**Background**

Fire brigades of chemical works and nuclear sites must look into buildings where gas may have escaped or radiation is unknown. They need a tracked, remote-controlled reconnaissance robot with an arm, safe in an explosive atmosphere. We are a small firm and build such machines to order, each for one customer, about 30 a year. We mill, turn, weld and assemble in house. Regional suppliers offer casting, sheet work, extrusion, moulding, 3D printing, gear cutting, grinding, heat treatment, electronics and coating.

**Goals**

- Climb stairs of 30° with steps 175 mm high, and drive at 0.8 m/s or more on the flat.
- Lift 5 kg in a gripper at full reach, at least 950 mm from the shoulder joint. Grip objects up to 90 mm wide.
- Show the operator the scene from at least 650 mm above the floor.
- Measure gas and gamma dose rate, and draw gas samples at the gripper.
- Run for 2 hours at an average of 900 W from a 48 V supply on board.

**Constraints**

- With the arm stowed: at most 1,300 mm long, 1,050 mm wide and 1,200 mm high. It may extend to 1,850 mm while climbing.
- At most 320 kg, for the tail lift of the customer's van.
- Explosion protection to the IEC 60079 series, for zone 1.
- IP65. It may go from a garage at 25 °C straight out to -10 °C.
- After an emergency stop or a loss of power, the robot and its arm must hold their position, also on stairs.
- Customers' tools fit a flange to ISO 9409-1-50-4-M6.
- Parts and labour should cost no more than 60,000 dollars per robot.

# The design

**What the stairs ask**

I budget 250 kg. The sum of the groups comes to about 286 kg, so I size the drives for 291 kg with payload, or 2,855 N. At 30°, with a tenth of the normal force as rolling resistance, the belts must pull 2,855 x (0.5 + 0.087) = 1,675 N.

A 175 mm step is higher than the axle of a 344 mm track wheel, which lies at 172 mm. Plain tracks therefore can't climb onto the first step. Even at the full 1,300 mm, such tracks would have 956 mm on the ground. Nosings are 350 mm apart, so sometimes only two would carry the robot.

I choose two main tracks with a swinging tracked flipper at each corner. With the flippers' lower runs level, about 1,465 mm touches the stairs, always at least four nosings. Two front flippers would be cheaper, but couldn't lift the rear.

**How long a flipper may be**

If four tips share the whole robot evenly, each carries 714 N. At 354 mm that is 253 N m. The 1,850 mm limit would allow 452 mm, but that needs 323 N m. A bought 90 N m gearmotor with an 18 to 68 spur stage gives 310 N m after losses, so the flipper stays at 354 mm. That covers 876 N at a tip; the worst uneven share must still be worked out.

A fall on a flipper could break teeth. The large gear is therefore gripped between friction discs that slip at 450 N m. The swing shaft sees 450,000 / (0.208 x 26³) = 123 MPa in its square ends. Even doubled by the notch at their shoulders, that is well under the 430 MPa shear yield of quenched and tempered 42CrMo4. A sensor reads the shaft itself, so a slip loses no angle.

**Fitting two track drives between the wheels**

A track gearmotor is 290 mm long and the hull is 420 mm wide inside, so two can't share one axle line. The left motor drives the front axle and the right one the rear, each through a duplex chain of 15 to 30 teeth. Each axle gets 135 N m rated and 300 N m peak. At the belt cords' 157 mm radius, the two pull 1,720 N rated. At 60 rpm the robot drives at 0.99 m/s.

The swing shaft runs inside a hollow 60 mm axle, which itself turns on two tapered roller bearings in a bolted cartridge. Studs inside the belts enter 24 holes in each wheel rim, so the drive doesn't rely on friction in mud.

**Keeping gas away from sparks**

A flameproof hull must hold an explosion of about 1 MPa. Over the deck's 392 mm opening, at 160 MPa, that takes 392 x √(0.5 / 160) = 22 mm of solid aluminium. Every arm joint would need long flame paths too. Instead, hull, battery pods, arm, rear box and camera head hold nitrogen at 3 kPa. Pressure switches cut the power below 0.2 kPa.

The rooms hold about 130 L. A fall of 35 K takes about 15 L, and leaks of 0.5 L a minute take 60 L in two hours. A 0.7 L bottle at 300 bar holds about 200 L. Battery cells stay live whatever the switches do, so the packs are encapsulated. Powered devices outside the nitrogen are bought flameproof, encapsulated or intrinsically safe.

**Batteries inside the belt loops**

Drives and electronics fill the hull. Each 48 V, 25 Ah pack sits in a cast pod on the hull's side, between the upper and lower runs of the main belt. Two packs hold 2 x 48 x 25 = 2,400 Wh.

**An arm from two joint sizes**

The upper arm is 430 mm and the forearm 366 mm. With the gripper turned to point along the forearm, the finger tips reach about 1,080 mm from the shoulder. Payload takes 5 x 9.81 x 1.06 = 52 N m there. The links weigh an estimated 21.7 kg, centred about 0.55 m out, and add 117 N m. The total is 169 N m.

The large joint has a motor of 2.2 N m and a 160:1 strain wave gear; at 70% efficiency it gives about 250 N m. Its 1.6 N m brake holds 256 N m. The elbow needs only about 76 N m, and a third joint size would save weight there. The cost aim rules it out: another set of castings, turned parts and bought gears for 30 pieces a year. Base, shoulder and elbow share the large joint, and the three wrist axes share a small one of 40 N m. The first wrist axis needs about 23 N m.

Crossed roller bearings carry each output. Four 8 mm pins take the torque at each large hub: 400 / 0.045 / 4 = 2.2 kN each.

**Gripping and seeing**

A self-locking M8 screw pulls a bronze nut, which swings two fingers. A follower beside each finger keeps the jaws parallel, and they open to 108 mm. Each jaw presses with at least 210 N. With rubber at a friction of 0.3, two jaws hold 126 N against the payload's 49 N.

The camera hangs below a disc on four fixed posts, its tilt axis 756 mm up. A telescopic mast would add moving seals and cables for height that nobody asked for.

**Wires and hoses**

Seven thin cores run from joint to joint through 12 mm bores. Each joint has its own driver board, so no motor cables pass the joints. The tool's camera and probe cables, purge hose and sample line need two 14 mm conduits, which don't fit those bores. They run outside, with a free loop on the bottle cover for base and shoulder.

**Making thirty a year**

Pods, main and flipper wheels and joint housings are sand cast in A356: patterns are cheap, and milling a barrel with a side collar from solid would waste most of the block. This asks for draft, even walls and stock on machined faces. The hull is welded from laser-cut 6061 and a bent 5052 floor. Its sides, rim and bearing seats are machined after welding, since welding moves them. One hull side serves left and right, and all four flippers share their pieces. Gearmotors, belts, bearings and strain wave gears are bought.

**Building and servicing it**

Cartridges, axles and clutches go into the hull first. Then come the gearmotors, lowered in on their bells and screwed from outside, and the electronics tray. Pods, rails, wheels, belts and flippers follow. The deck closes the hull and carries arm, boxes and mast. Two hatches give access to the tray's plugs. The hub pins have threads, so they can be drawn out to part a link.

**Check against the brief**

- Size: met. 1,138 x 924 x 1,034 mm of 1,300 x 1,050 x 1,200, and 1,654 of 1,850 mm with the flippers out.
- Mass: about 286 kg by tally, under 320 but over my own budget of 250; to be weighed.
- Speed: met, 0.99 m/s against 0.8.
- Stairs: lasting pull isn't shown, with only 3% in hand at rated torque on an assumed rolling resistance, and more than double at peak. The resistance must be measured; if it is higher, a lower gear can use the spare speed. Tipping must be worked out from the centre of mass, then tested with the grip.
- Arm: met by calculation, 169 of 250 N m at the shoulder and about 23 of 40 N m at the wrist. Reach 1,080 mm (950 asked), grip 108 mm (90 asked), and the flange is as asked.
- View: met. The window stays above 670 mm (650 asked) even when it looks straight down. The stowed arm's conduit loop rises to about 820 mm and can stand in the forward view, so it must be led lower.
- Gas, dose rate and samples: instruments and sample line are fitted; to be tested.
- Running time: 1,800 of 2,400 Wh, enough by calculation; to be tested at -10 °C, where batteries give less. Under 75%, they need heating.
- Zone 1, IP65 and the cold start: to be tested and certified. The ABS radome's 175 cm² exceeds the 100 cm² that IEC 60079-0 allows for chargeable plastic in group IIB, so it needs a static-dissipative grade. So do the acetal idlers and road wheels, which the running belts can charge.
- Holding after a stop: tracks, flippers and arm have spring brakes; to be tested on stairs. Each track axle must hold 2,855 x 0.5 x 0.157 / 2 = 112 N m and each flipper 253 N m; their brakes must first be specified for that.
- Cost: not costed, so 60,000 dollars isn't shown; quotes and hours must be summed. Two joint sizes, sand castings, repeated pieces and bought drives serve it.

One weak spot can't stay, and I count it as a need missed: there is no brake release, so a dead robot must be dragged by its tow eyes, and someone caught by the arm, a flipper or a track can't be freed. Before any robot is built, the brakes of tracks, flippers and arm each need their own release by hand, which works without power and lets them shut again when let go. Arm and robot must be held before a brake is opened, or they drop or roll away. Still to be worked out is the way in, since all twelve brakes lie in the nitrogen: a lever on each brake, a gas-tight passage from it to a handle outside, and room for both beside the joints' driver boards. A battery plugged in from outside won't do where gas may be, as the coils would be live without nitrogen.

Three others stay open. It must be purged at the depot before it can start; the customer must say whether that will do. The probe beside the gripper must be folded by hand before work on the ground, so it needs a remote drive. In the stowed pose, only the controller keeps the arm off hood and mast; a safety-rated position limit must back it up.

design.py (build123d, millimetres) builds the pieces and their assembly, and ends with product, the parts list, where each made piece names the folder of its shop programs. Its other words: bodies: what moves as one, the first standing still; joins: how the copies of a body hold; joints: a tree, each at 0 in the pose drawn; stops: copies that meet at the end of a range; loops: pins that close a linkage; couples: gears, screws, belts and cables; rolls: how it runs on the floor; cables: drawn only; order: each copy with the way it comes from, and how far; show: about six seconds of the product at work; along: threaded on before the wire is fixed; yearly: how many are made in a year; spec: the ratings, loads, sizes and flows of such a product; drives: what moves each axis; tools: tool points with their payload; tolerances: datums, sizes and fits that matter, by piece. Part 1 of 5:

FILE: design.py
"""Tracked explosion-proof reconnaissance robot: two main tracks, four flippers, a six-axis arm and a sensor mast.
The front is toward -y, the robot's left toward +x."""

import math
from types import SimpleNamespace as Sizes

from build123d import *


# ---------------------------------------------------------------- sizes

# Fits
pilot_play = 0.04  # off a spigot
loose_pilot = 0.12  # off a spigot that is bolted down
glue_play = 0.04  # off a bonded part
press_fit = 0.08  # between a steel axle and acetal
acetal_seat_fit = 0.2  # off an acetal bore that holds a ball bearing, so that it stays tight in the sun
hub_fit = 0.05  # on a shaft that carries a steel hub
seat_fit = 0.03  # off a bore that holds a roller bearing or a dowel
ball_seat_fit = 0.02  # off a bore that holds a ball bearing
ring_fit = 0.01  # on a shaft that carries an inner ring
pin_play = 0.03  # on a reamed hole that slides over a dowel
ring_nip = 0.05  # off the measured width of a crossed roller bearing, so that its clamps press on it
seal_fit = 0.2  # on the rubber back of a shaft seal
lead_in = 0.5
head_sunk = 0.4  # countersunk heads
cord_grooves = {2: (2.5, 1.55), 3: (4, 2.3)}  # width and depth for round sealing cords: 23% squeeze

# ISO metric screws: pitch, clearance hole, cap head, key, counterbore
thread_pitch = {3: 0.5, 4: 0.7, 5: 0.8, 6: 1.0, 8: 1.25, 10: 1.5, 12: 1.75, 16: 2.0, 22: 2.5}
clearance = {3: 3.4, 4: 4.5, 5: 5.5, 6: 6.6, 8: 9, 10: 11, 16: 17.5}
head_d = {3: 5.5, 4: 7, 5: 8.5, 6: 10, 8: 13, 10: 16}
key_af = {3: 2.5, 4: 3, 5: 4, 6: 5, 8: 6, 10: 8}
counterbore_d = {3: 6.5, 4: 8, 5: 9.5, 6: 11, 8: 14.5, 10: 17.5}

# Hull
hull_x, hull_y, hull_wall = 220, 497, 10
hull_inside = hull_x - hull_wall
floor_z, floor_t, knee_z = 70, 4, 124
floor_ribs, floor_rib_t, floor_rib_h = (-276, -138, 0, 138, 276), 10, 18  # carry the hull when it grounds
weld_stock = 2  # on the sides and the rim, which are faced after welding
rim_z, rim_t, rim_w, rim_lip = 321, 10, 30, 6
rim_x, rim_y = hull_x + rim_lip, hull_y + rim_lip
deck_t, deck_edge_t = 16, 7
deck_z = rim_z + rim_t + deck_t
deck_screws_across, deck_screws_along = 9, 17
wall_grooves_z, wall_groove_x = (137, 215, 273), 72
pod_x, pod_y, pod_z0, pod_z1, pod_wall = 350, 174, 120, 287, 4
pod_flange_t, pod_flange_w, pod_gusset_h = 8, 20, 30
pod_ribs_y, pod_ribs_z = (-82, -32, 32, 82), (183, 228)

# Tracks
axle_y, axle_z = 390, 172
belt_t, cleat_h = 10, 10
wheel_r = axle_z - belt_t - cleat_h
wheel_teeth = 24
belt_pitch = 2 * axle_y / 19  # at the cords: 19 pitches from axle to axle, 63 in a main belt and 35 in a flipper belt
belt_cord = wheel_teeth * belt_pitch / (2 * math.pi) - wheel_r  # from the belt's inner face
stud_d, stud_h, stud_hole = 19, 10, 22  # drive studs inside the belts
main_x, main_w = 298, 120
flipper_x, flipper_w = 396, 66
road_d, road_w, road_pitch, road_count = 65, 41, 69, 7
road_z = axle_z - wheel_r + road_d / 2
road_ys = [road_pitch * (k - (road_count - 1) / 2) for k in range(road_count)]
rail_t, rail_z0, rail_z1, rail_y = 30, 23, 108, 232
rail_groove = 21  # leads the studs to the wheels within 2 mm; the wheels' holes catch them within 4
rail_posts = [(road_pitch * (k - 2.5), 93) for k in range(road_count - 1)]
roller_y, roller_z, shelf_z, shelf_t = 220, 382, 292, 10

# Axles, measured from the middle of the hull
axle_d, axle_bore, axle_waist, axle_x0, axle_x1 = 60, 40, 52, 153, 412
taper_d, taper_w, taper_cup_w, axle_seal_w = 95, 23, 17.5, 10  # 32012 X
cartridge_d, cartridge_x1, cartridge_circle = 110, 319, 130
collar_d, collar_x0, collar_x1 = 70, cartridge_x1 - axle_seal_w - 1, 347
hub_d, hub_x0, hub_x1, hub_pilot, hub_circle, hub_nut_x = 134, 357, 418, 102, 118, 400
hub_waist, hub_recess = 105, 96  # the recess takes a socket for the KM12 nut
web_t, web_thin, rim_wall = 10, 6, 4
swing_d, swing_waist, swing_end_d, swing_square, swing_x0, swing_x1 = 35, 28, 34, 26, 109, 447
needle_d, needle_w, thrust_t, end_play = 42, 20, 3, 0.3  # HK3520
swing_seal_w = 4  # 35 x 42 x 4
key_w, key_h, key_depth, key_rise = 18, 11, 7, 4.4  # DIN 6885 A, for shafts of 58 to 65
locknut_w = 11
lug_t, plug_h = 4, 6  # on bought cases

# Chassis drives
gear_module, pinion_teeth, gear_teeth, gear_x0, gear_w, gear_web = 2.5, 18, 68, 125, 20, 7
gear_backlash = 0.15
gear_distance, pinion_angle = gear_module * (pinion_teeth + gear_teeth) / 2, 66
clutch_d, clutch_seat, lining_t, pressure_t, spring_t, spring_h = 116, 50, 3, 5, 4, 5.3
chain_pitch, small_teeth, large_teeth, chain_distance, chain_angle = 12.7, 15, 30, 158.5, -12  # 08B-2, 48 links, taut at 159
chain_w, chain_take_up = 31, (-1, 5)  # over the pins; the travel of the gearmotor, which takes up 1.5% of wear
sprocket_x0, chain_x, motor_sprocket_x0, motor_sprocket_l = 165, 175.5, 156, 30
gearbox_d, gearbox_pilot, gearbox_circle = 80, 60, 70
gearbox_shafts = {"Track": (20, 63), "Flipper": (22, 41)}  # diameter and length
flipper_motor_x, track_motor_x = 109, 141
gearmotor_sizes = {"Track gearmotor": (110, 80, 290), "Flipper gearmotor": (92, 60, 205)}  # gearbox length, motor square, overall length
bell_d, bell_bore, bell_flange, bell_sunk, bell_cut = 98, 81, 13, 6.5, 8
bell_screws = {"Track": (-85, -30, 30, 85), "Flipper": (-90, -70, -30, 0, 30, 70, 90)}  # a flipper's seven are of class 10.9, as its open bell pries on them, and hold 330 N m by friction; its tight dowels take the rest of the clutch's 450
bell_dowels, bell_dowel_d = {"Track": (-58, 58), "Flipper": (-50, 50)}, {"Track": 4, "Flipper": 5}
track_foot_d, track_foot_t, track_foot_circle, track_foot_seal = 104, 17, 56, 74
track_bearing = (20, 42, 12)  # 6004

# Flippers: u across, v from the axle toward the tip
flipper_length, idler_r, idler_w = 354, 63, 46
plate_x, plate_t, hub_plate_t = 430, 10, 8
hub_plate_circle, hub_plate_screws = 100, 7
block_screws = [(u, v) for u in (-27, 27) for v in (246, 272)]
tension_screws = [(u, flipper_length + v) for u in (-30, 30) for v in (-9, 9)]
tension_slot = 27
slider_t, slider_v0, jack_u = 10, flipper_length - 54, 14
flipper_slope = math.degrees(math.asin((wheel_r - idler_r) / flipper_length))
guide_at, guide_pitch = (62, 216), 45

# Arm
plinth_x, plinth_y, plinth_top, plinth_r = 188, 88, 424, 40
arm_y, foot_top, foot_circle = -356, 438, 150
upper_arm, upper_arm_angle = 430, 20
forearm, forearm_angle = 366, 2
wrist_angle, tool_roll = 7, 0
bend_neck, bend_length, bend_stub = 88, 130, 58
tube_flange_t, tool_flange_t = 8, 22
conduit_d = 14

LARGE = Sizes(
    barrel=120, bore=112, rim=126, length=127, rim_screw=4, rim_screws=10, rim_start=0, nose_length=14, cap_length=10,
    stub_d=116, stub_z=68, stub_x=71, stub_back=44, socket=90, socket_depth=14, radial_screw=5, radial_length=25,
    tube_d=86, tube_bore=80, tube_circle=104, tube_screw=5, tube_screws=12, tube_start=15, tube_length=16,
    seal=100, cross=(70, 100, 13), cup_d=82, cup_l=32, cup_boss=5, cup_pilot=26, cup_circle=40, cup_screw=8, cup_screws=8, cup_length=25,
    spline_d=110, spline_t=20, spline_pilot=90, spline_circle=100, tie_screw=5, tie_length=70, tie_sunk=0,
    case_d=108, stator=(88, 58), ratio=160, clamp_boss=3, hub_floor=4, pin_angles=(67.5, 112.5, 247.5, 292.5), dowel_angles=(54, 126, 234, 306))
SMALL = Sizes(
    barrel=85, bore=78, rim=92, length=120, rim_screw=3, rim_screws=8, rim_start=22.5, nose_length=12, cap_length=8,
    stub_d=82, stub_z=53, stub_x=52, stub_back=30, socket=60, socket_depth=12, radial_screw=4, radial_length=20,
    tube_d=62, tube_bore=54, tube_circle=72, tube_screw=4, tube_screws=8, tube_start=0, tube_length=14,
    seal=68, cross=(40, 65, 10), cup_d=50, cup_l=26, cup_boss=4, cup_pilot=19, cup_circle=29, cup_screw=5, cup_screws=6, cup_length=16,
    spline_d=70, spline_t=14, spline_pilot=54, spline_circle=62, tie_screw=4, tie_length=55, tie_sunk=4,
    case_d=76, stator=(54, 35), ratio=100, clamp_boss=0, hub_floor=2, pin_angles=(), dowel_angles=())
ring_z, nose_z, barrel_z, rim_l, cap_t, inner_clamp_t, spline_lip = 1, 7, 10, 13, 5, 3, 3
rotor_bearing, rotor_seat, rotor_end, rotor_bore, stator_l = (20, 32, 7), 24, 19, 15, 18  # 6804
cable_tube_d, cable_tube_bore = 14, 12
brake_d, brake_t, disc_z, spacer_h = 66, 12, 1.6, 9
board_d, board_t, board_hole, board_flat = 72, 1.6, 16, 31
board_circle, board_angles, board_screw_hole = 59, (45, 180, 315), 3.2
bus_in_at, bus_out_at, motor_plug_at, brake_plug_at, encoder_plug_at = (0, -28), (14, 0), (0, 13), (26, -12), (0, -14)
plug_peg, plug_mouth, plug_z, plug_l, plug_pitch, bus_pegs = 4.32, 9, 5, 9, 3, (-2.35, 2.35)  # Micro-Fit 3.0, from the first row of pins
radial_angles = (45, 90, 135, 225, 270, 315)
hub_pin, rim_dowel = (8, 20), (4, 10)  # they carry the large joints' torque: 2.2 kN and 1.7 kN each at 400 N m
pull_thread, pull_thread_l = 5, 8  # in the hub pins, which are drawn out to part a link from its joint
encoder_ring_t, encoder_gap, encoder_head_d = 3.3, 0.5, 50
for j in (LARGE, SMALL):
    j.rim_circle = (j.bore + j.rim) / 2
    j.cross_end = nose_z + j.cross[2]
    j.cup_z = j.cross_end + inner_clamp_t
    j.case_z = j.cup_z + j.cup_l
    j.spline_z = j.case_z - j.spline_t
    j.front_bearing_z = j.case_z + spline_lip + 1.5
    j.stator_z = j.front_bearing_z + rotor_bearing[2] + 1
    j.shield_z = j.stator_z + stator_l + 0.5
    j.brake_z = j.shield_z + rotor_bearing[2] + 1.5
    j.encoder_z = j.brake_z + brake_t + 0.3
    j.board_z = j.brake_z + brake_t + spacer_h
    j.way_r = j.bore / 2 - 3

# Gripper, from the face of the tool flange
grip_d, grip_bore, grip_l, grip_circle = 82, 66, 82, 74
grip_head_d, head_t, head_end, finger_t, jaw_w = 98, 8, 119, 12, 30
finger_pivot, follower_offset, finger_l, nose_l = (28, 108), (13, -9), 57, 17  # each jaw rides on a parallelogram
finger_shut, finger_angle, finger_open = -4, 42, 62  # from the tool's axis; the jaws open to 108
finger_pin, follower_pin = 8, 5

# Deck and mast
lamp_x, lamp_y = 178, 452
box_x, box_y0, box_y1, box_lid_y, box_top, box_t, box_rim_t, box_lid_t = 218, 175, 355, 430, 605, 3, 8, 6
hood_x, hood_y1, hood_top, hood_crest, hood_brow, hood_t = 175, 171, 538, 97, 458, 2
cover_x, cover_y0, cover_y1, cover_top, cover_t = 150, -258, -34, 443, 1.5
mast_y, rear_post, front_post, post_d, mast_z, mast_t = 320, (130, 100), (110, -130), 14, 903, 5
bowl_base, bowl_rim, bowl_h, bowl_circle, lid_d, lid_t, lid_circle = 150, 262, 102, 128, 288, 22, 248
yoke_top, yoke_h, yoke_d, yoke_x, tilt_z, tilt_angle = 884, 70, 184, 88, 756, 40
drum_d, drum_bore, drum_x, drum_end_x, drum_flat = 152, 140, 45, 80, 66
window_frame_w, window_frame_h, window_frame_t = 88, 74, 16
servo_out, servo_circle, servo_flange_circle = 20, 32, 74
front_lamp_x, front_lamp_z = 67, 250
tray_z, tray_t, tray_x, tray_y = 99, 4, 185, 172
stand_y, antenna_at = 438, (-158, 521)

# ---------------------------------------------------------------- features

BASE = (Align.CENTER, Align.CENTER, Align.MIN)
TOP = (Align.CENTER, Align.CENTER, Align.MAX)


def polar(r, angle):
    return (r * math.cos(math.radians(angle)), r * math.sin(math.radians(angle)))


def bolt_circle(d, count, start=0):
    return [polar(d / 2, start + 360 * k / count) for k in range(count)]


def corners(x, y, about=(0, 0)):
    return [(about[0] + a * x, about[1] + b * y) for a, b in ((1, 1), (-1, 1), (-1, -1), (1, -1))]


def moved(spots, by):
    return [(x + by[0], y + by[1]) for x, y in spots]


def flipped(spots):
    """The same spots, on a plane that faces down."""
    return [(x, -y) for x, y in spots]


def above(z):
    """The plane at height z, for work that comes from above."""
    return Plane.XY.offset(z)


def below(z):
    """The plane at height z, for work that comes from below; its y runs the other way."""
    return Plane((0, 0, z), x_dir=(1, 0, 0), z_dir=(0, 0, -1))


def radial(r, angle, z):
    """A plane that faces outward from the z axis."""
    return Plane((*polar(r, angle), z), x_dir=(0, 0, 1), z_dir=(*polar(1, angle), 0))


def half_section(points, edge=lead_in):
    """The sketch of a turned piece from (radius, z) corners, counter-clockwise, with its square outer corners chamfered."""
    points = [Vector(p) for k, p in enumerate(points) if p != points[k - 1]]
    outline = []
    for a, b, c in zip(points[-1:] + points, points, points[1:] + points[:1]):
        square = (b - a).normalized().cross((c - b).normalized()).Z > 0.999
        if edge and square and b.X > 0 and min((b - a).length, (c - b).length) > 2.5 * edge:
            outline += [b + (a - b).normalized() * edge, b + (c - b).normalized() * edge]
        else:
            outline.append(b)
    with BuildSketch(Plane.XZ) as section:
        Polygon(*outline, align=None)
    return section.sketch


def stepped(start, outside, inside=(), edge=lead_in):
    """The half section of a stepped piece. Each step is (diameter, z at which it ends); a bore may end blind."""

    def run(steps):
        ends = [start, *(z for _, z in steps)]
        return [(d / 2, z) for (d, _), a, b in zip(steps, ends, ends[1:]) for z in (a, b)]

    end = outside[-1][1]
    inside = [*inside, (0, end)] if not inside or inside[-1][1] < end else inside
    return half_section(run(outside) + run(inside)[::-1], edge)


def outline(points, plane=Plane.XY, radius=0):
    """A polygon, with its corners rounded."""
    with BuildSketch(plane) as face:
        Polygon(*points, align=None)
        if radius:
            fillet(face.vertices(), radius)
    return face.sketch


def drill(plane, spots, d, depth):
    with Locations(plane), Locations(*spots):
        Cylinder(d / 2, depth, align=TOP, mode=Mode.SUBTRACT)


def screw_holes(plane, spots, size, depth, sunk=0, bore=None):
    """Clearance holes, counterbored if the heads are sunk."""
    drill(plane, spots, clearance[size], depth)
    if sunk:
        drill(plane, spots, bore or counterbore_d[size], sunk)


def blind_threads(plane, spots, size, depth):
    """Tapped holes, drilled two pitches deeper than the thread."""
    drill(plane, spots, size, depth)
    drill(plane, spots, round(size - thread_pitch[size] + 0.001, 1), depth + 2 * thread_pitch[size])


def countersunk_holes(plane, spots, size, depth):
    """For ISO 10642 heads, which lie a little under the face."""
    with Locations(plane), Locations(*spots):
        CounterSinkHole(clearance[size] / 2, 1.12 * size + head_sunk, depth, 90)


def lead_ins(plane, spots, d, size=lead_in):
    """Chamfers at the mouths of bores."""
    with Locations(plane), Locations(*spots):
        Cone(d / 2 - size, d / 2 + size, 2 * size, align=TOP, mode=Mode.SUBTRACT)


def cord_groove(plane, spots, path, cord):
    """Along a rounded rectangle (length, width, radius)."""
    (length, breadth, radius), (width, depth) = path, cord_grooves[cord]
    with BuildSketch(plane) as groove, Locations(*spots):
        RectangleRounded(length + width, breadth + width, radius + width / 2)
        RectangleRounded(length - width, breadth - width, radius - width / 2, mode=Mode.SUBTRACT)
    extrude(groove.sketch, -depth, mode=Mode.SUBTRACT)


def block(x0, x1, y0, y1, z0, z1, radius=0, mode=Mode.ADD):
    """A box between limits, with its upright edges rounded."""
    extrude(outline([(x0, y0), (x1, y0), (x1, y1), (x0, y1)], above(z0), radius), z1 - z0, dir=(0, 0, 1), mode=mode)


def rod(d, z0, z1, at=(0, 0), plane=Plane.XY, mode=Mode.ADD):
    with Locations(plane), Locations((*at, z0)):
        Cylinder(d / 2, z1 - z0, align=BASE, mode=mode)


def shaft_keyway(d, z0, length):
    """DIN 6885 keyway on the +x side of a shaft."""
    with BuildSketch(radial(d / 2 - key_depth, 0, z0 + length / 2)) as slot:
        SlotOverall(length, key_w)
    extrude(slot.sketch, key_h, mode=Mode.SUBTRACT)


def hub_keyway(d, z0, z1, width=key_w, rise=key_rise):
    block(0, d / 2 + rise, -width / 2, width / 2, z0, z1, mode=Mode.SUBTRACT)


def folded(points, thickness, radius, plane):
    """The section of a bent sheet: points give one face, and the metal lies to the left of it."""
    points = [Vector(p) for p in points]
    normals = [Vector(0, 0, 1).cross(b - a).normalized() for a, b in zip(points, points[1:])]
    pairs = list(zip(normals[:1] + normals, normals + normals[-1:]))
    other = [p + (m + n) * (thickness / (1 + m.dot(n))) for p, (m, n) in zip(points, pairs)]
    with BuildSketch(plane) as section:
        Polygon(*points, *other[::-1], align=None)
        for p, q, (m, n) in list(zip(points, other, pairs))[1:-1]:
            outer, inner = (p, q) if m.cross(n).Z > 0 else (q, p)
            fillet(section.vertices().sort_by_distance(inner)[0], radius)
            fillet(section.vertices().sort_by_distance(outer)[0], radius + thickness)
    return section.sketch


def involute_wheel(teeth, module):
    """A spur gear of 20 degrees with a tooth on +x."""
    pitch = module * teeth / 2
    base, tip, root = pitch * math.cos(math.radians(20)), pitch + module, pitch - 1.25 * module

    def involute(r):
        angle = math.acos(min(base / r, 1))
        return math.tan(angle) - angle

    def half(r):
        return math.degrees((math.pi * module / 2 - gear_backlash) / 2 / pitch + involute(pitch) - involute(r))

    foot = max(base, root)
    middle = (foot + tip) / 2
    edges = []
    for a in (360 * k / teeth for k in range(teeth)):
        b = a + 360 / teeth
        edges += [Edge.make_three_point_arc(*(polar(r, a + side * half(r)) for r in (foot, middle, tip))) for side in (-1, 1)]
        edges.append(Edge.make_line(polar(tip, a - half(tip)), polar(tip, a + half(tip))))
        gap = [polar(r, c) for r, c in ((foot, a + half(foot)), (root, a + half(foot)), (root, b - half(foot)), (foot, b - half(foot)))]
        edges += [Edge.make_line(p, q) for p, q in zip(gap, gap[1:]) if p != q]
    wheel = Face(Wire(edges))
    return wheel.fillet_2d(0.45 * module, [corner for corner in wheel.vertices() if math.hypot(corner.X, corner.Y) < root + 0.01])


def wraps(wheels):
    """For a belt counter-clockwise round wheels (x, y, r): the angles at which it meets and leaves each."""
    leave = [math.degrees(math.atan2(y1 - y0, x1 - x0) - math.acos((r0 - r1) / math.hypot(x1 - x0, y1 - y0)))
             for (x0, y0, r0), (x1, y1, r1) in zip(wheels, wheels[1:] + wheels[:1])]
    return [(a, a + (b - a) % 360) for a, b in zip(leave[-1:] + leave, leave)]


def belt_line(wheels, grow=0):
    edges, arcs = [], [[Vector(x, y) + Vector(polar(r + grow, t)) for t in (a, (a + b) / 2, b)] for (x, y, r), (a, b) in zip(wheels, wraps(wheels))]
    for arc, following in zip(arcs, arcs[1:] + arcs[:1]):
        edges += [Edge.make_three_point_arc(*arc), Edge.make_line(arc[2], following[0])]
    return edges


def belt_stations(wheels, toothed, pitch):
    """Where the studs or rollers of a belt lie, each with its y outward: in the gaps of the toothed wheels {index: (step, phase)}, evenly between them."""
    edges = belt_line(wheels)
    starts = [sum(e.length for e in edges[:k]) for k in range(len(edges) + 1)]
    fixed = []
    for k, (step, phase) in sorted(toothed.items()):
        a, b = wraps(wheels)[k]
        first, last = math.ceil((a - phase) / step - 1e-6), math.floor((b - phase) / step + 1e-6)
        fixed += [starts[2 * k] + math.radians(phase + n * step - a) * wheels[k][2] for n in range(first, last + 1)]
    stations = []
    for a, b in zip(fixed, [*fixed[1:], fixed[0] + starts[-1]]):
        count = round((b - a) / pitch)
        for s in ((a + (b - a) * n / count + 1e-6) % starts[-1] for n in range(count)):
            k = max(n for n in range(len(edges)) if starts[n] <= s)
            part = (s - starts[k]) / edges[k].length
            stations.append(Plane(edges[k] @ part, x_dir=-(edges[k] % part), z_dir=(0, 0, 1)).location)
    return stations


def hull_of(circles, plane=Plane.XY):
    """The outline of a string drawn round circles (x, y, r)."""
    return plane * Face(Wire(belt_line(circles)))


# ---------------------------------------------------------------- standard parts


def make_cap_screw(d, length):
    """ISO 4762."""
    with BuildPart() as screw:
        revolve(stepped(-length, [(d, 0), (head_d[d], d)], edge=0.06 * d), Axis.Z)
        with BuildSketch(above(d)):
            RegularPolygon(key_af[d] / 2, 6, major_radius=False)
        extrude(amount=-0.55 * d, mode=Mode.SUBTRACT)
    return screw.part


def make_countersunk_screw(d, length):
    """ISO 10642."""
    with BuildPart() as screw:
        revolve(half_section([(0, -length), (d / 2, -length), (d / 2, -0.62 * d), (1.12 * d, 0), (0, 0)], 0.1 * d), Axis.Z)
        with BuildSketch():
            RegularPolygon(0.3 * d, 6, major_radius=False)
        extrude(amount=-0.44 * d, mode=Mode.SUBTRACT)
    return screw.part


def make_hex_screw(d, length, across, head):
    """ISO 4017."""
    with BuildPart() as screw:
        revolve(stepped(-length, [(d, 0)], edge=0.06 * d), Axis.Z)
        with BuildSketch():
            RegularPolygon(across / 2, 6, major_radius=False)
        extrude(amount=head)
    return screw.part


def make_eye_bolt():
    """DIN 580 M10."""
    with BuildPart() as eye:
        revolve(stepped(-17, [(10, 0), (25, 8)], edge=1), Axis.Z)
        with Locations((0, 0, 22.5)):
            Torus(17.5, 5, rotation=(0, 90, 0))
    return eye.part


def make_threaded_rod(d, length):
    with BuildPart() as stud:
        revolve(stepped(-length, [(d, 0)], edge=0.6), Axis.Z)
    return stud.part


def make_set_screw(d, length):
    """ISO 4026."""
    with BuildPart() as screw:
        revolve(stepped(-length, [(d, 0)], edge=0.6), Axis.Z)
        with BuildSketch():
            RegularPolygon(d / 4, 6, major_radius=False)
        extrude(amount=-0.6 * d, mode=Mode.SUBTRACT)
    return screw.part


def make_nut(d, across, height):
    with BuildPart() as nut:
        with BuildSketch():
            RegularPolygon(across / 2, 6, major_radius=False)
            Circle(d / 2, mode=Mode.SUBTRACT)
        extrude(amount=height)
    return nut.part


def make_dowel(d, length):
    """ISO 2338."""
    with BuildPart() as dowel:
        revolve(stepped(0, [(d, length)], edge=0.1 * d), Axis.Z)
    return dowel.part


def make_pull_dowel(d, length):
    """ISO 8735, with its thread at the upper end."""
    with BuildPart() as dowel:
        add(make_dowel(d, length))
        drill(above(length), [(0, 0)], pull_thread, pull_thread_l)
    return dowel.part


def make_ring(bore, outside, width, edge=0.3):
    """A bearing ring, a seal, a stator or a rotor."""
    with BuildPart() as ring:
        revolve(stepped(0, [(outside, width)], [(bore, width)], edge), Axis.Z)
    return ring.part


def make_inner_ring(bore, outside, width):
    return make_ring(bore, bore + 0.32 * (outside - bore), width)


def make_outer_ring(bore, outside, width):
    """With its balls and seals."""
    race, seal = bore + 0.32 * (outside - bore) + 0.1, outside - 0.32 * (outside - bore)
    with BuildPart() as ring:
        revolve(stepped(0, [(outside, width)], [(seal, 0.3), (race, width - 0.3), (seal, width)], 0.3), Axis.Z)
    return ring.part


def make_o_ring(bore, cord):
    with BuildPart() as ring:
        Torus((bore + cord) / 2, cord / 2)
    return ring.part


def make_cord(path, cord):
    """A ring of round cord in its groove, whose mouth is at z = 0."""
    middle = above(-cord_grooves[cord][1] / 2)
    with BuildPart() as ring:
        with BuildSketch(middle, mode=Mode.PRIVATE) as line:
            RectangleRounded(*path)
        with BuildSketch(Plane.XZ), Locations((path[0] / 2, middle.origin.Z)):
            Circle(cord / 2)
        sweep(path=line.sketch.wire())
    return ring.part


def make_bush(bore, outside, length):
    """A rubber bush; its flange lies on z = 0."""
    with BuildPart() as bush:
        revolve(stepped(-length, [(outside, 0), (outside + 6, 2)], [(bore, 2)]), Axis.Z)
    return bush.part


def make_wall_fitting(d, inside, head, height):
    """Screws in from outside, on a bonded seal."""
    with BuildPart() as fitting:
        revolve(stepped(-hull_wall - inside, [(d - 2, -hull_wall), (d, 0), (d + 5, 2), (head, height)], edge=1), Axis.Z)
        with BuildSketch(above(2)):
            RegularPolygon(d / 2 + 2.5, 6, major_radius=False)
        extrude(amount=6)
    return fitting.part


def make_key(length):
    """DIN 6885 A, lying on z = 0."""
    with BuildPart() as key:
        with BuildSketch():
            SlotOverall(length - 0.2, key_w - 0.02)
        extrude(amount=key_h)
    return key.part


def make_locknut(d, outside):
    """DIN 981."""
    with BuildPart() as nut:
        revolve(stepped(0, [(outside, locknut_w)], [(d, locknut_w)], 1), Axis.Z)
        with PolarLocations(outside / 2, 4):
            Box(6, 7, locknut_w, align=BASE, mode=Mode.SUBTRACT)
    return nut.part


def make_gland():
    """M16 x 1.5."""
    with BuildPart() as gland:
        revolve(stepped(-8, [(16, 0), (15.2, 5.5), (21.2, 25)], [(10, 25)], 1), Axis.Z)
        add(make_nut(10, 19, 3.5))
    return gland.part


def make_flanged_box(length, width, height, fins=0):
    """A bought case with two M4 lugs on its long axis."""
    with BuildPart() as case:
        block(-length / 2, length / 2, -width / 2, width / 2, 0, height, 3)
        block(-length / 2 - 13, length / 2 + 13, -12, 12, 0, lug_t, 3)
        screw_holes(above(lug_t), lugs(length), 4, lug_t)
        if fins:
            with Locations((0, 0, height)), GridLocations(0, width / (fins + 1), 1, fins):
                Box(length, width / (2 * fins + 2), 8, align=TOP, mode=Mode.SUBTRACT)
        block(-length / 2 + 4, length / 2 - 4, width / 2 - 14, width / 2 - 2, height - 8, height + plug_h)  # keyed sockets
    return case.part


def lugs(length):
    return [(-length / 2 - 7, 0), (length / 2 + 7, 0)]


# ---------------------------------------------------------------- hull
# All that can spark lies in nitrogen (IEC 60079-2): hull, pods, plinth, arm, rear box, the mast's bowl and the camera's drum
# Purge: at the depot, gas comes in by the fill valve. The purge controller meters it into one hose after the other, five changes each, and every hose leads to a dead end:
#   the gripper, the far corner of each pod, and the rear box. From there the only way is back through the arm, pod or box into the hull, and out by the relief valve,
#   whose flow switch must see it leave. The mast is a branch of its own, through bowl and drum to the drum's purge valve. Only then does the controller shut the enable loop.
#   In service it leaves the mast's hose open to the hull, and the drum's valve is shut, so that bowl and drum keep the hull's pressure.
# Make-up: the bottle holds 200 L, and its regulator keeps 3 kPa. The 130 L inside need 18 L for a fall of 40 K, and 60 L for leaks of 0.5 L a minute over a run.
#   Its valve is shut by hand between runs. A gauge shows what is left, and a transmitter warns the operator at 100 bar, with two hours to go.
#   Below 0.2 kPa in the hull or in the camera's drum, the pressure switches cut the power. The regulator gives 5 L a minute at most, so a breach in the arm empties the hull too.
#   The batteries, whose cells stay live, are encapsulated.
# What rides outside is bought flameproof or encapsulated, or is intrinsically safe and fed through the barrier.
# Cords seal the deck, the hatches and the pods, and lip seals the axles, the swing shafts and the camera's axes.
# Every screw goes in with thread lock, which also seals the holes tapped through.
# The other flanges, the rear box's floor and lid, the mast's bowl and the camera's drum are closed with a liquid gasket, which has no piece

pinion_at = polar(gear_distance, pinion_angle)
track_motor_at = moved([polar(chain_distance, chain_angle)], (-axle_y, 0))[0]
bell_seats = [at for y in (-axle_y, axle_y) for at in moved([pinion_at], (y, 0))]
track_foot_screws = bolt_circle(track_foot_circle, 4, 45)
bell_wall_r = (bell_d + bell_bore) / 4
cartridge_screws = bolt_circle(cartridge_circle, 6, 30)
pod_screws = [(side * (pod_y + 11), z) for side in (-1, 1) for z in (138, 205, 272)] + [(y, pod_z1 + 15) for y in (-128, 0, 128)]
pod_lugs = [(y, pod_z0 - 12) for y in road_ys[1::2]]  # under the pod
pod_screws += pod_lugs
pod_dowels, pod_dowel_d = [(side * (pod_y + 11), 238) for side in (-1, 1)], 8  # the pod hangs on them while its screws go in
shelf_screws = [(-13, -40), (13, -40)]
battery_way, battery_way_d, pocket_wall = (148, 262), 26, 4
side_pockets = [(-170, 170, 118, 288), (200, 306, 90, 234), (252, 372, 256, 308), (-482, -404, 256, 308), (-290, -248, 204, 308)]
deck_screw_x, deck_screw_y = rim_x - rim_w / 2, rim_y - rim_w / 2
deck_screws = [(deck_screw_x * (2 * a / (deck_screws_across - 1) - 1), deck_screw_y * (2 * b / (deck_screws_along - 1) - 1))
               for a in range(deck_screws_across) for b in range(deck_screws_along)
               if a in (0, deck_screws_across - 1) or b in (0, deck_screws_along - 1)]
deck_screws = [(x, y) for x, y in deck_screws if not box_y0 < y < box_y1 and (x or y > 0)]  # none where the rear box or the junction box would bury it
deck_cord = (2 * (rim_x - rim_w) + 9, 2 * (rim_y - rim_w) + 9, 10.5)
tray_mounts = corners(tray_x - 12, tray_y - 12)
lamp_foot_screws = [(0, -25), (0, 31)]
front_lamp_screws = [at for x in (-front_lamp_x, front_lamp_x) for at in moved(lamp_foot_screws, (x, front_lamp_z))]
sensor_screws = [(-12, 233), (12, 233)]
antenna_screws = [(antenna_at[0] + x, 294) for x in (-11, 11)]
service_z, service_inside, relief_inside = 188, 30, 12
service_fittings = {"Key switch": (22, [100]), "Charging socket": (22, [-100]), "Pressure switch": (22, [25, -25]), "Fill valve": (16, [-62]), "Relief valve": (16, [62])}
tow_eyes = [(x, 245) for x in (-185, 185)]  # to drag it out with its brakes shut; it is lifted by slings round the four flipper hubs
angle_bracket_screws = [(-45, 0), (45, 0)]


def take_up_slots():
    """The track gearmotor slides in these, along the chain."""
    with BuildSketch() as slots, Locations(Pos(track_motor_at) * Rot(0, 0, chain_angle)), Locations(*moved(track_foot_screws, (sum(chain_take_up) / 2, 0))):
        SlotCenterToCenter(chain_take_up[1] - chain_take_up[0], clearance[8])
    return slots.sketch


def make_hull_side():
    """x along the hull, y up from the axles, z outward. The same piece serves both sides."""
    top, knee, bottom = rim_z - axle_z, knee_z - axle_z, floor_z - axle_z
    heel = hull_y - (knee_z - floor_z)
    face = above(hull_wall)
    with BuildPart() as side:
        extrude(outline([(-heel, bottom), (heel, bottom), (hull_y, knee), (hull_y, top), (-hull_y, top), (-hull_y, knee)]), hull_wall)
        for y in (-axle_y, axle_y):
            drill(face, [(y, 0)], cartridge_d, hull_wall)
            lead_ins(face, [(y, 0)], cartridge_d)
            drill(face, moved(cartridge_screws, (y, 0)), 8, hull_wall)
        for at in bell_seats:
            screw_holes(face, moved([polar(bell_wall_r, pinion_angle + a) for a in bell_screws["Flipper"]], at), 5, hull_wall, 5.5)
            drill(below(0), flipped(moved([polar(bell_wall_r, pinion_angle + a) for a in bell_dowels["Flipper"]], at)), bell_dowel_d["Flipper"] + pin_play, 7)
        extrude(take_up_slots(), hull_wall, mode=Mode.SUBTRACT)
        drill(face, moved(pod_dowels, (0, -axle_z)), pod_dowel_d - seat_fit, hull_wall)
        drill(face, moved(pod_screws, (0, -axle_z)), 6, hull_wall)
        drill(face, moved(rail_posts, (0, -axle_z)), 10, hull_wall)
        drill(face, [at for y in (-roller_y, roller_y) for at in moved(shelf_screws, (y, shelf_z - axle_z))], 8, hull_wall)
        drill(face, moved([battery_way], (0, -axle_z)), battery_way_d, hull_wall)
        for y0, y1, z0, z1 in side_pockets:
            block(y0, y1, z0 - axle_z, z1 - axle_z, 0, hull_wall - pocket_wall, 12, Mode.SUBTRACT)
    return side.part


def end_wall(threads, pocket, fittings=(), eyes=()):
    """x across the hull, y the height above the floor, z outward. Where fittings seal on it, it has no upright grooves."""
    with BuildPart() as wall:
        block(-hull_inside, hull_inside, knee_z, rim_z, 0, hull_wall)
        with BuildSketch(above(hull_wall)):
            with Locations(*[(0, z) for z in wall_grooves_z]):
                SlotOverall(2 * hull_inside - 20, 4)
            if not fittings:
                with Locations(*[(x, (wall_grooves_z[0] + wall_grooves_z[1]) / 2) for x in (-wall_groove_x, wall_groove_x)]):
                    Rectangle(4, wall_grooves_z[1] - wall_grooves_z[0])
        extrude(amount=-1.5, mode=Mode.SUBTRACT)
        extrude(outline(pocket, radius=12), hull_wall / 2, dir=(0, 0, 1), mode=Mode.SUBTRACT)
        drill(above(hull_wall), threads, 5, hull_wall)
        if eyes:
            drill(above(hull_wall), eyes, 10, hull_wall)
        for d, xs in fittings:
            drill(above(hull_wall), [(x, service_z) for x in xs], d, hull_wall)  # pitch 1.5
    return wall.part


def make_front_wall():
    return end_wall(front_lamp_screws + sensor_screws, [(-190, 146), (190, 146), (190, 304), (92, 304), (92, 206), (-92, 206), (-92, 304), (-190, 304)])


def make_rear_wall():
    return end_wall([(-x, z) for x, z in antenna_screws], corners(130, 42, (0, 262)), service_fittings.values(), tow_eyes)


floor_end = hull_y - hull_wall
floor_heel = floor_end - (knee_z - floor_z)
floor_line = [(-floor_end, knee_z - floor_z + 40), (-floor_end, knee_z - floor_z), (-floor_heel, 0), (floor_heel, 0), (floor_end, knee_z - floor_z), (floor_end, knee_z - floor_z + 40)]
floor_bend_r = 6


def make_hull_floor():
    with BuildPart() as floor:
        extrude(folded(floor_line, floor_t, floor_bend_r, Plane.YZ), hull_inside, both=True)
        drill(above(floor_t), tray_mounts, 6, floor_t)
        drill(above(floor_t), [at for y in (-axle_y, axle_y) for at in moved(angle_bracket_screws, (0, y))], 5, floor_t)
    return floor.part


def make_floor_rib():
    """x across the hull, y up from the floor."""
    with BuildPart() as rib:
        block(-hull_inside, hull_inside, 0, floor_rib_h, -floor_rib_t / 2, floor_rib_t / 2)
    return rib.part


def make_hull_rim():
    """The face on which the deck seals."""
    with BuildPart() as rim:
        block(-rim_x, rim_x, -rim_y, rim_y, 0, rim_t, 4)
        block(rim_w - rim_x, rim_x - rim_w, rim_w - rim_y, rim_y - rim_w, 0, rim_t, 6, Mode.SUBTRACT)
        drill(above(rim_t), deck_screws, 8, rim_t)
    return rim.part


plinth_screws = [*corners(177, 27), *corners(131, 77), *corners(82, 77)]
box_mid = (box_y0 + box_y1) / 2
box_screws = corners(165, 55, (0, box_mid))
hood_screws = corners(hood_x + 12, 55, (0, hood_y1 / 2))
cover_screws = corners(cover_x + 14, 73, (0, cover_y0 + 85))
stand_screws = [(x, stand_y - 22) for x in (-90, 0, 90)]
hatches = {"Nitrogen bottle": (0, -150), "Gas detector": (-20, 86.5)}  # what each carries, under its cover
hatch_x, hatch_y, hatch_lap, hatch_t = 120, 61.5, 17, 4
hatch_unit_screws = corners(60, 52)
hatch_cord = (2 * hatch_x + 7, 2 * hatch_y + 7, 15.5)
hatch_screws = [*((x, s * (hatch_y + 11)) for x in range(-120, 121, 60) for s in (-1, 1)), *((s * (hatch_x + 11), 0) for s in (-1, 1))]
gas_detector_size, box_unit_size = (170, 88, 90), (140, 90, 40)
box_units = {"Radio": (-85, box_mid), "Video encoder": (85, box_mid - 15)}
box_unit_screws = [at for centre in box_units.values() for at in moved(lugs(box_unit_size[0]), centre)]
deck_ways = {  # where each potted bushing sits, and its cables and hoses (x, y, d)
    "Arm bushing": ((0, arm_y), [(0, 6, 6), (-6, 5, 3), (-4, -6, 3.5), (0, -6, 3.5), (4, -6, 3.5), (-7, 0, 3), (7.5, 2, 6)]),  # the last is open: gas to and from the arm
    "Bottle bushing": ((0, -52), [(-7, 0, 4), (5, 3, 6), (5, -5, 4), (-2, 7, 3), (-2, -7, 3)]),
    "Hood bushing": ((142, 50), [(0, 0, 4)]),
    "Box bushing": ((120, box_mid + 52), [*((*at, d) for at, d in zip(bolt_circle(19, 6), (4, 4, 4, 6, 4, 4))), (0, 0, 6)]),  # the last is open: gas for the box
}
deck_way_d, deck_roof = 30, 5
deck_pockets = [(-152, 152, arm_y - 62, arm_y + 62), (-152, 152, -272, -232), (-152, 152, -71, 4), (120, 170, 16, 160), (-190, -162, 44, 127), (-152, 152, 172, 362),
                (-100, 100, 368, 404), (-115, 115, 428, 462)]
deck_pockets += [(side * x0, side * 190, y0, y1) for side in (-1, 1) for x0, y0, y1 in ((145, -226, -114), (158, -86, 10), (160, 222, 308))]
gland_spots = [(-136, 402), (-166, 402), (-136, 446), (136, 402), (-151, 380), (-119, 378)]


def make_deck():
    face, raised_x, raised_y = above(deck_t), rim_x - 27, rim_y - 27
    with BuildPart() as deck:
        block(-rim_x, rim_x, -rim_y, rim_y, 0, deck_edge_t, 4)
        block(-raised_x, raised_x, -raised_y, raised_y, deck_edge_t, deck_t, 10)
        for pocket in deck_pockets:
            block(*pocket, 0, deck_t - deck_roof, 12, Mode.SUBTRACT)
        cord_groove(below(0), [(0, 0)], deck_cord, 3)
        for x, y in hatches.values():
            block(x - hatch_x, x + hatch_x, y - hatch_y, y + hatch_y, 0, deck_t, 12, Mode.SUBTRACT)
            cord_groove(face, [(x, y)], hatch_cord, 2)
            blind_threads(face, moved(hatch_screws, (x, y)), 5, 10.5)
        screw_holes(above(deck_edge_t), deck_screws, 8, deck_edge_t)
        blind_threads(face, moved(plinth_screws, (0, arm_y)) + box_screws + stand_screws, 6, 11.5)
        blind_threads(face, hood_screws + cover_screws, 5, 10.5)
        drill(face, box_unit_screws, 4, deck_t)
        drill(face, corners(lamp_x, lamp_y) + gland_spots, 16, deck_t)  # M16 x 1.5
        drill(face, [at for at, _ in deck_ways.values()], deck_way_d, deck_t)
    return deck.part


def make_hatch():
    with BuildPart() as hatch:
        block(-hatch_x - hatch_lap, hatch_x + hatch_lap, -hatch_y - hatch_lap, hatch_y + hatch_lap, 0, hatch_t, 12)
        screw_holes(above(hatch_t), hatch_screws, 5, hatch_t)
        drill(above(hatch_t), hatch_unit_screws, 4, hatch_t)
    return hatch.part


def make_gas_detector():
    length, width, height = gas_detector_size
    with BuildPart() as case:
        block(-length / 2, length / 2, -width / 2, width / 2, 0, height, 3)
        for x, y in hatch_unit_screws:
            block(x - 8, x + 8, 0, y + math.copysign(6, y), 0, lug_t, 3)
        screw_holes(above(lug_t), hatch_unit_screws, 4, lug_t)
        block(-length / 2 + 4, length / 2 - 4, width / 2 - 14, width / 2 - 2, height - 8, height + plug_h)  # keyed socket and sample inlet
    return case.part


bottle_d, bottle_x0, bottle_x1, bottle_neck_x, strap_t = 80, -118, 82, 90, 1.5
bottle_thread, bottle_thread_l, regulator_d, regulator_l = 18, 15, 36, 38  # M18 x 1.5, EN 144-1
transmitter_end, regulator_outlet = (40, 0, 10), (regulator_d / 2, 0, 28)
bottle_axis = Plane((0, 0, bottle_d / 2), x_dir=(0, 1, 0), z_dir=(1, 0, 0))


def make_bottle():
    """It lies on z = 0, with its neck toward +x."""
    r = bottle_d / 2
    with BuildPart() as bottle:
        with BuildSketch(Plane.XZ) as side:
            Polygon((0, bottle_x0), (r, bottle_x0), (r, bottle_x1), (14, bottle_x1), (14, bottle_neck_x), (0, bottle_neck_x), align=None)
            fillet([v for v in vertices() if v.X > r - 1], 24)
        revolve(bottle_axis * side.sketch, Axis(bottle_axis.origin, bottle_axis.z_dir))
        drill(bottle_axis.offset(bottle_neck_x), [(0, 0)], bottle_thread, bottle_thread_l + 3)
    return bottle.part


def make_bottle_valve():
    """Shut-off valve and regulator in one body; its face on the bottle's neck is at z = 0."""
    with BuildPart() as valve:
        revolve(stepped(-bottle_thread_l, [(bottle_thread, 0), (regulator_d, regulator_l)], edge=1), Axis.Z)
        rod(14, 0, transmitter_end[0], transmitter_end[1:], Plane.YZ)
        block(-32, 0, -6, 6, 16, 28)
        rod(26, 26, regulator_l + 2, (-32, 0))  # gauge
    return valve.part


def make_bottle_knob():
    with BuildPart() as knob:
        revolve(stepped(regulator_l, [(12, regulator_l + 5), (30, regulator_l + 17)], edge=1.5), Axis.Z)
    return knob.part


def make_bottle_strap():
    """A saddle, which its screws draw down on the bottle."""
    r, reach = bottle_d / 2, hatch_unit_screws[0][1] + 6
    with BuildPart() as strap:
        with BuildSketch(Plane.YZ):
            Rectangle(2 * reach, strap_t, align=(Align.CENTER, Align.MIN))
            for grow, mode in ((strap_t, Mode.ADD), (0, Mode.SUBTRACT)):
                SlotCenterToCenter(2 * r, 2 * (r + grow), rotation=90, mode=mode)
            Rectangle(4 * r, 4 * r, align=(Align.CENTER, Align.MAX), mode=Mode.SUBTRACT)
        extrude(amount=10, both=True)
        screw_holes(above(strap_t), [(0, y) for _, y in hatch_unit_screws[1:3]], 4, strap_t)
    return strap.part

def make_potted(d, length, holes):
    """A sleeve in which cables and hoses (x, y, d) are cast gas-tight."""
    with BuildPart() as sleeve:
        revolve(stepped(0, [(d - glue_play, length)], edge=0.3), Axis.Z)
        for x, y, hole in holes:
            drill(above(length), [(x, y)], hole, length)
    return sleeve.part


def make_bushing(name):
    """Its face is flush with the deck, at z = 0."""
    with BuildPart() as bushing:
        revolve(stepped(-deck_roof - 4, [(deck_way_d + 6, -deck_roof), (deck_way_d - 0.1, 0)]), Axis.Z)
        for x, y, d in deck_ways[name][1]:
            drill(above(0), [(x, y)], d, deck_roof + 4)
    return bushing.part


pod_depth, pod_mid, pod_h = pod_x - hull_x, (pod_z0 + pod_z1) / 2, pod_z1 - pod_z0
pod_draft = 1.2
pod_lean = (pod_depth - pod_flange_t) * math.tan(math.radians(pod_draft))
pod_mouth = (2 * (pod_y + pod_lean - pod_wall), pod_h + 2 * (pod_lean - pod_wall), 6)
pod_cord = (pod_mouth[0] + 7.5, pod_mouth[1] + 7.5, pod_mouth[2] + 3.75)


def pod_room(stock):
    with BuildPart() as room:
        with BuildSketch():
            RectangleRounded(*pod_mouth)
        extrude(amount=pod_depth - 8, taper=pod_draft)
        fillet(room.edges().group_by(Axis.Z)[-1], 2.5)
        if stock:
            extrude(room.faces().sort_by(Axis.Z)[0], stock)
    return room.part


def pod_casting(stock=0):
    """Open toward the hull: x along the hull, y up from its middle, z outward."""
    xs, ys = [-pod_y + 5, *pod_ribs_y, pod_y - 5], [-pod_h / 2 + 5, *(z - pod_mid for z in pod_ribs_z), pod_h / 2 - 5]
    with BuildPart() as pod:
        with BuildSketch(above(-stock)):
            with Locations((0, -pod_h / 2 - pod_lean - 3.5)):
                RectangleRounded(2 * (pod_y + pod_flange_w), pod_h + pod_lean + pod_gusset_h + 5.5, 6, align=(Align.CENTER, Align.MIN))
            with Locations(*moved(pod_lugs, (0, 6 - pod_mid))):
                SlotCenterToCenter(12, 20, rotation=90)
        extrude(amount=pod_flange_t + stock, taper=pod_draft)
        with BuildSketch(above(pod_flange_t)):
            RectangleRounded(2 * (pod_y + pod_lean), pod_h + 2 * pod_lean, 8)
        extrude(amount=pod_depth - pod_flange_t, taper=pod_draft)
        fillet(pod.faces().filter_by(Plane.XY).sort_by(Axis.Z)[1].inner_wires()[0].edges(), 2.5)
        for y in pod_ribs_y:
            with BuildSketch(above(pod_flange_t)), Locations((y, pod_h / 2 - 2)):
                Rectangle(10, pod_gusset_h + 2, align=(Align.CENTER, Align.MIN))
            with BuildSketch(above(pod_depth - 6)), Locations((y, pod_h / 2 - 2)):
                Rectangle(5, 3, align=(Align.CENTER, Align.MIN))
            loft()
        add(pod_room(stock), mode=Mode.SUBTRACT)
        with BuildSketch(above(pod_depth)):
            for x0, x1 in zip(xs, xs[1:]):
                for y0, y1 in zip(ys, ys[1:]):
                    with Locations(((x0 + x1) / 2, (y0 + y1) / 2)):
                        RectangleRounded(x1 - x0 - 6, y1 - y0 - 6, 3)
        extrude(amount=-3, taper=10, mode=Mode.SUBTRACT)
        fillet(pod.edges().filter_by_position(Axis.Z, pod_depth - 3.1, pod_depth - 2.9), 2)
    return pod.part


def make_pod():
    with BuildPart() as pod:
        add(pod_casting())
        screw_holes(above(pod_flange_t), moved(pod_screws, (0, -pod_mid)), 6, pod_flange_t)
        drill(above(pod_flange_t), moved(pod_dowels, (0, -pod_mid)), pod_dowel_d + 0.2, pod_flange_t)
        cord_groove(below(0), [(0, 0)], pod_cord, 2)
    return pod.part


battery_size, battery_pad_t, battery_socket_z = (326, 146, 112), 5, 30


def make_battery():
    length, height, depth = battery_size
    with BuildPart() as battery:
        block(-length / 2, length / 2, -height / 2, height / 2, 0, depth, 8)
        x, y = battery_way[0], battery_way[1] - pod_mid
        block(x - 35, length, y - 25, height, 0, battery_socket_z + 12, mode=Mode.SUBTRACT)
        block(x - 13, x + 11, y - 12, y + 7, battery_socket_z, battery_socket_z + 12, 3)  # keyed socket for both poles, the charge port and the enable loop
    return battery.part


def make_battery_pad():
    length, height, _ = battery_size
    with BuildPart() as pad:
        block(-length / 2 + 35, length / 2 - 35, -height / 2 + 5, height / 2 - 5, 0, battery_pad_t, 8)
    return pad.part


collar_z, collar_t = 50, 20
collar_ways = corners(165, 75)  # notches: one for the purge hose, three for the gas on its way back


def make_battery_collar():
    """Foam that centres the battery in its pod."""
    lean = (collar_z + collar_t) * math.tan(math.radians(pod_draft))
    with BuildPart() as collar:
        with BuildSketch():
            RectangleRounded(pod_mouth[0] - 2 * lean, pod_mouth[1] - 2 * lean, pod_mouth[2])
            RectangleRounded(*battery_size[:2], 8, mode=Mode.SUBTRACT)
            for x, y in collar_ways:
                SlotCenterPoint((x, y + math.copysign(8, y)), (x, y), 5, mode=Mode.SUBTRACT)
        extrude(amount=collar_t)
    return collar.part


# ---------------------------------------------------------------- axles and drives


def make_cartridge():
    flange_z, end = hull_wall + 10, cartridge_x1 - hull_inside
    with BuildPart() as cartridge:
        revolve(stepped(0, [(cartridge_d - loose_pilot, hull_wall), (148, flange_z), (106, taper_w + 5), (95, end - taper_w - axle_seal_w - 6), (106, end)],
                        [(taper_d - seat_fit, taper_w), (87, collar_x0 - taper_w - hull_inside), (taper_d - seat_fit, end)]), Axis.Z)
        screw_holes(above(flange_z), cartridge_screws, 8, 10)
    return cartridge.part


def make_taper_cone():
    """With its rollers; the wide face is at z = 0."""
    with BuildPart() as cone:
        revolve(half_section([(axle_d / 2, 0), (37, 0), (37, 1), (42, 1), (42, taper_w - taper_cup_w), (39.5, taper_w - 1),
                              (34, taper_w - 1), (34, taper_w), (axle_d / 2, taper_w)], 1), Axis.Z)
    return cone.part


def make_taper_cup():
    with BuildPart() as cup:
        revolve(half_section([(42.05, taper_w - taper_cup_w), (taper_d / 2, taper_w - taper_cup_w), (taper_d / 2, taper_w), (39.55, taper_w), (39.55, taper_w - 1)], 1), Axis.Z)
    return cup.part


axle_thread_l, sprocket_key, hub_key = locknut_w + 2, 40, 45
relief_d, relief_w = axle_d - 3, 3  # behind each thread: the nuts can run 4 mm past their place
axle_keys = [(axle_x0 + axle_thread_l + relief_w + 0.5, sprocket_key), (collar_x1 + 2, hub_key)]
outer_needle_x = axle_x1 - swing_seal_w - 0.5 - needle_w


def make_axle():
    """Both ends carry M60 x 2. The outer cone is tight; the inner one slides, and the inner locknut sets the bearings' play."""
    length, collar = axle_x1 - axle_x0, collar_x0 - axle_x0
    with BuildPart() as axle:
        revolve(stepped(0, [(axle_d - pilot_play, hull_inside + taper_w + 2 - axle_x0), (axle_waist, collar - taper_w - 5), (axle_d - pilot_play, collar),
                            (collar_d, collar_x1 - axle_x0), (axle_d - pilot_play, length)],
                        [(needle_d - seat_fit, needle_w), (axle_bore, outer_needle_x - axle_x0), (needle_d - seat_fit, length)], 1), Axis.Z)
        r, seat = (axle_d - pilot_play) / 2, axle_d / 2 + ring_fit
        revolve(half_section([(r - 1, collar - taper_w - 3), (r, collar - taper_w - 3), (seat, collar - taper_w), (seat, collar), (r - 1, collar)], 0), Axis.Z)
        for z in (axle_thread_l, length - axle_thread_l - relief_w):
            revolve(stepped(z, [(collar_d, z + relief_w)], [(relief_d, z + relief_w)], 0), Axis.Z, mode=Mode.SUBTRACT)
        for x, key in axle_keys:
            shaft_keyway(axle_d, x - axle_x0, key)
    return axle.part


def make_axle_spacer():
    """Stands where the driven axles have their sprocket."""
    with BuildPart() as spacer:
        revolve(stepped(0, [(70, hull_inside - sprocket_x0)], [(axle_d + 0.1, hull_inside - sprocket_x0)]), Axis.Z)
    return spacer.part


swing_in, swing_out = axle_x0 - thrust_t, axle_x1 + thrust_t + end_play
swing_l, swing_race, swing_flat = swing_x1 - swing_x0, swing_d - 0.02, (swing_square - 0.05) / 2
swing_ends = [(0, swing_in - swing_x0), (swing_out - swing_x0, swing_l)]


def swing_blank():
    """As turned. The long chamfers lead the square ends into their hubs, and the ramps lead the races under the seals."""
    (_, low), (high, _), end, race, waist, race_l = *swing_ends, swing_end_d / 2, swing_race / 2, swing_waist / 2, thrust_t + needle_w + swing_seal_w + 3
    with BuildPart() as blank:
        revolve(half_section([(0, 0), (end - 4.5, 0), (end, 4.5), (end, low), (race, low + 1.5), (race, low + race_l), (waist, low + race_l), (waist, high - race_l),
                              (race, high - race_l), (race, high - 1.5), (end, high), (end, swing_l - 4.5), (end - 4.5, swing_l), (0, swing_l)]), Axis.Z)
    return blank.part


def square_hole(z0, z1):
    block(-swing_square / 2, swing_square / 2, -swing_square / 2, swing_square / 2, z0, z1, mode=Mode.SUBTRACT)


def make_swing_shaft():
    with BuildPart() as shaft:
        add(swing_blank())
        for z0, z1 in swing_ends:
            with Locations((0, 0, z0)), PolarLocations(swing_flat, 4):
                Box(swing_d, swing_d, z1 - z0, align=(Align.MIN, Align.CENTER, Align.MIN), mode=Mode.SUBTRACT)
        blind_threads(above(swing_l), [(0, 0)], 8, 20)
        blind_threads(below(0), [(0, 0)], 8, 20)
    return shaft.part


def make_thrust_washer():
    with BuildPart() as washer:
        with BuildSketch():
            Circle(28)
            Circle(swing_d / 2 + 0.2, mode=Mode.SUBTRACT)
        extrude(amount=thrust_t)
    return washer.part


def make_wheel_hub():
    length, shoulder, face, flange = hub_x1 + 5 - collar_x1, hub_x0 - collar_x1, hub_x1 - collar_x1, 10
    with BuildPart() as hub:
        revolve(stepped(0, [(hub_pilot - loose_pilot, shoulder), (hub_d, shoulder + flange), (hub_waist, face - flange), (hub_d, face), (hub_pilot - loose_pilot, length)],
                        [(axle_d, hub_nut_x - collar_x1), (hub_recess, length)]), Axis.Z)
        hub_keyway(axle_d, 0, hub_nut_x - collar_x1)
        screw_holes(above(face), bolt_circle(hub_circle, 6, 30), 8, face - shoulder)
    return hub.part


def wheel_inside(width):
    """As cast: from the rim's edge to the pad of the hub."""
    foot = wheel_r - rim_wall - width / 50
    return [(wheel_r - rim_wall, -width), (foot, -web_thin - 3), (foot - 3, -web_thin), (hub_d / 2 + 6, -web_thin), (hub_d / 2 + 2, -web_t)]


def track_wheel(width, belt_from_face):
    """A cast cup with its web on top, and holes in the rim for the belt's studs."""
    with BuildPart() as wheel:
        revolve(half_section([(wheel_r, -width), (wheel_r, 0), (hub_pilot / 2, 0), (hub_pilot / 2, -web_t), *wheel_inside(width)[::-1]]), Axis.Z)
        for k in range(wheel_teeth):
            drill(radial(wheel_r, 360 * k / wheel_teeth, -belt_from_face), [(0, 0)], stud_hole, 10)
    return wheel.part


main_wheel_w, flipper_wheel_w = 114, 63
wheel_windows, window_d = bolt_circle(212, 8), 60


def make_main_wheel():
    with BuildPart() as wheel:
        add(track_wheel(main_wheel_w, hub_x0 - main_x))
        screw_holes(above(0), bolt_circle(hub_circle, 6, 30), 8, web_t)
        drill(above(0), wheel_windows, window_d, web_t)
    return wheel.part


wheel_cover_t = 1


def make_wheel_cover():
    with BuildPart() as cover:
        with BuildSketch():
            Circle(wheel_r - 1)
            Circle(55, mode=Mode.SUBTRACT)
        extrude(amount=wheel_cover_t)
    return cover.part


wheel_seam_d, wheel_seam_w, wheel_seam_depth = 250, 3, 0.5


def make_flipper_wheel():
    with BuildPart() as wheel:
        add(track_wheel(flipper_wheel_w, hub_x1 + web_t - flipper_x))
        revolve(stepped(-wheel_seam_depth, [(wheel_seam_d + wheel_seam_w, 0)], [(wheel_seam_d - wheel_seam_w, 0)], 0), Axis.Z, mode=Mode.SUBTRACT)
        drill(above(0), bolt_circle(hub_circle, 6, 30), 8, web_t)
        drill(above(0), bolt_circle(200, 12, 15), 25, web_t)
        drill(above(0), bolt_circle(274, wheel_teeth, 7.5), 5, web_t)
    return wheel.part


def track_belt(wheels, toothed, width, blocks):
    """Corded rubber: cleats outside, split into blocks by shallow sipes, and drive studs inside."""
    stations = [at * Pos(0, -belt_cord) for at in belt_stations([(x, y, r + belt_cord) for x, y, r in wheels], toothed, belt_pitch)]
    top = belt_t + cleat_h
    with BuildPart() as belt:
        extrude(Face(Wire(belt_line(wheels, belt_t)), [Wire(belt_line(wheels))]), width / 2, both=True)
        with BuildPart(mode=Mode.PRIVATE) as cleat:
            extrude(outline([(-10, belt_t - 2), (10, belt_t - 2), (6, top), (-6, top)]), width / 2, both=True)
            with Locations(*[(0, top, width * (k / blocks - 0.5)) for k in range(1, blocks)]):
                Box(30, 4, 3, mode=Mode.SUBTRACT)
            with Locations((0, 2, 0)):
                Cone(stud_d / 2, stud_d / 2 - 2.5, stud_h + 2, rotation=(90, 0, 0), align=BASE)
        with Locations(*stations):
            add(cleat.part)
    return belt.part


def make_main_belt():
    wheels = [(axle_y, 0, wheel_r), *((y, roller_z - axle_z, road_d / 2) for y in (roller_y, -roller_y)), (-axle_y, 0, wheel_r)]
    return track_belt(wheels, {0: (360 / wheel_teeth, 0), 3: (360 / wheel_teeth, 0)}, main_w, 5)


def make_flipper_belt():
    return track_belt([(0, 0, wheel_r), (0, flipper_length, idler_r)], {0: (360 / wheel_teeth, 0)}, flipper_w, 4)


def sprocket_r(teeth):
    return chain_pitch / 2 / math.sin(math.pi / teeth)


def make_sprocket(teeth, bore, hub, start, length, keyway):
    """ISO 606 08B-2, finish-bored. start: where its end lies across the hull."""
    with BuildPart() as sprocket:
        revolve(stepped(0, [(hub, length)], [(bore, length)]), Axis.Z)
        for row in (-7, 7):
            with BuildSketch(above(chain_x - start + row)):
                Circle(sprocket_r(teeth) + 3)
                Circle(hub / 2 - 1, mode=Mode.SUBTRACT)
                with PolarLocations(sprocket_r(teeth), teeth):
                    Circle(4.3, mode=Mode.SUBTRACT)
                    Polygon((0, -4.2), (5, -6.5), (5, 6.5), (0, 4.2), align=None, mode=Mode.SUBTRACT)
            extrude(amount=3.5, both=True)
        hub_keyway(bore, 0, length, *keyway)
    return sprocket.part


def make_motor_sprocket():
    """Shrunk on at 250 C, up to the shaft's shoulder, so that no force goes through the gearbox, and cooled with air at once. The fit carries 290 N m, twice the gearbox's peak, and the key is a reserve."""
    return make_sprocket(small_teeth, gearbox_shafts["Track"][0] - ball_seat_fit, 46, motor_sprocket_x0, motor_sprocket_l, (6, 2.8))


def make_chain():
    """About the driven axle, with the motor on +x. The connecting link's clip faces the gearbox."""
    wheels = [(0, 0, sprocket_r(large_teeth)), (chain_distance, 0, sprocket_r(small_teeth))]
    with BuildPart() as chain:
        for z0, z1 in ((-14, -11), (-3, 3), (11, 14)):
            extrude(above(z0) * Face(Wire(belt_line(wheels, 5.5)), [Wire(belt_line(wheels, -5.5))]), z1 - z0, dir=(0, 0, 1))
        with Locations(*belt_stations(wheels, {0: (360 / large_teeth, 0), 1: (360 / small_teeth, 0)}, chain_pitch)):
            Cylinder(4.25, 24)
            Cylinder(2.2, chain_w)
    return chain.part


def make_gearmotor(kind):
    """The mounting face is at z = 0, the motor below it."""
    gearbox_l, motor_square, length = gearmotor_sizes[f"{kind} gearmotor"]
    with BuildPart() as case:
        revolve(stepped(-gearbox_l, [(gearbox_d, 0), (gearbox_pilot - pilot_play, 3)], [(0, -30), (gearbox_shafts[kind][0] + 0.05, 3)], 1), Axis.Z)
        block(-motor_square / 2, motor_square / 2, -motor_square / 2, motor_square / 2, -length + 22, -gearbox_l, 12)
        rod(motor_square - 6, -length, -length + 22)  # encoder
        block(-motor_square / 2 - 7, -motor_square / 2, -12, 12, -length + 26, -length + 50)  # plugs
        drill(above(0), bolt_circle(gearbox_circle, 4, 45), 6, 12)
    return case.part


def make_gearmotor_shaft(kind):
    d, length = gearbox_shafts[kind]
    with BuildPart() as shaft:
        revolve(stepped(-30, [(d, 3), (d + ring_fit, length)]), Axis.Z)  # k6
        block(0, d / 2 + 2.5, -2.99, 2.99, 17, min(length - 2, 43))  # key 6 x 6
        if kind == "Track":
            rod(d + 6, 3.5, motor_sprocket_x0 - track_motor_x)  # the sprocket's shoulder
            drill(above(length), [(0, 0)], 6, 16)  # DIN 332 M6, to draw the bearing on
    return shaft.part


def on_bell(angles):
    return [polar(bell_wall_r, a) for a in angles]
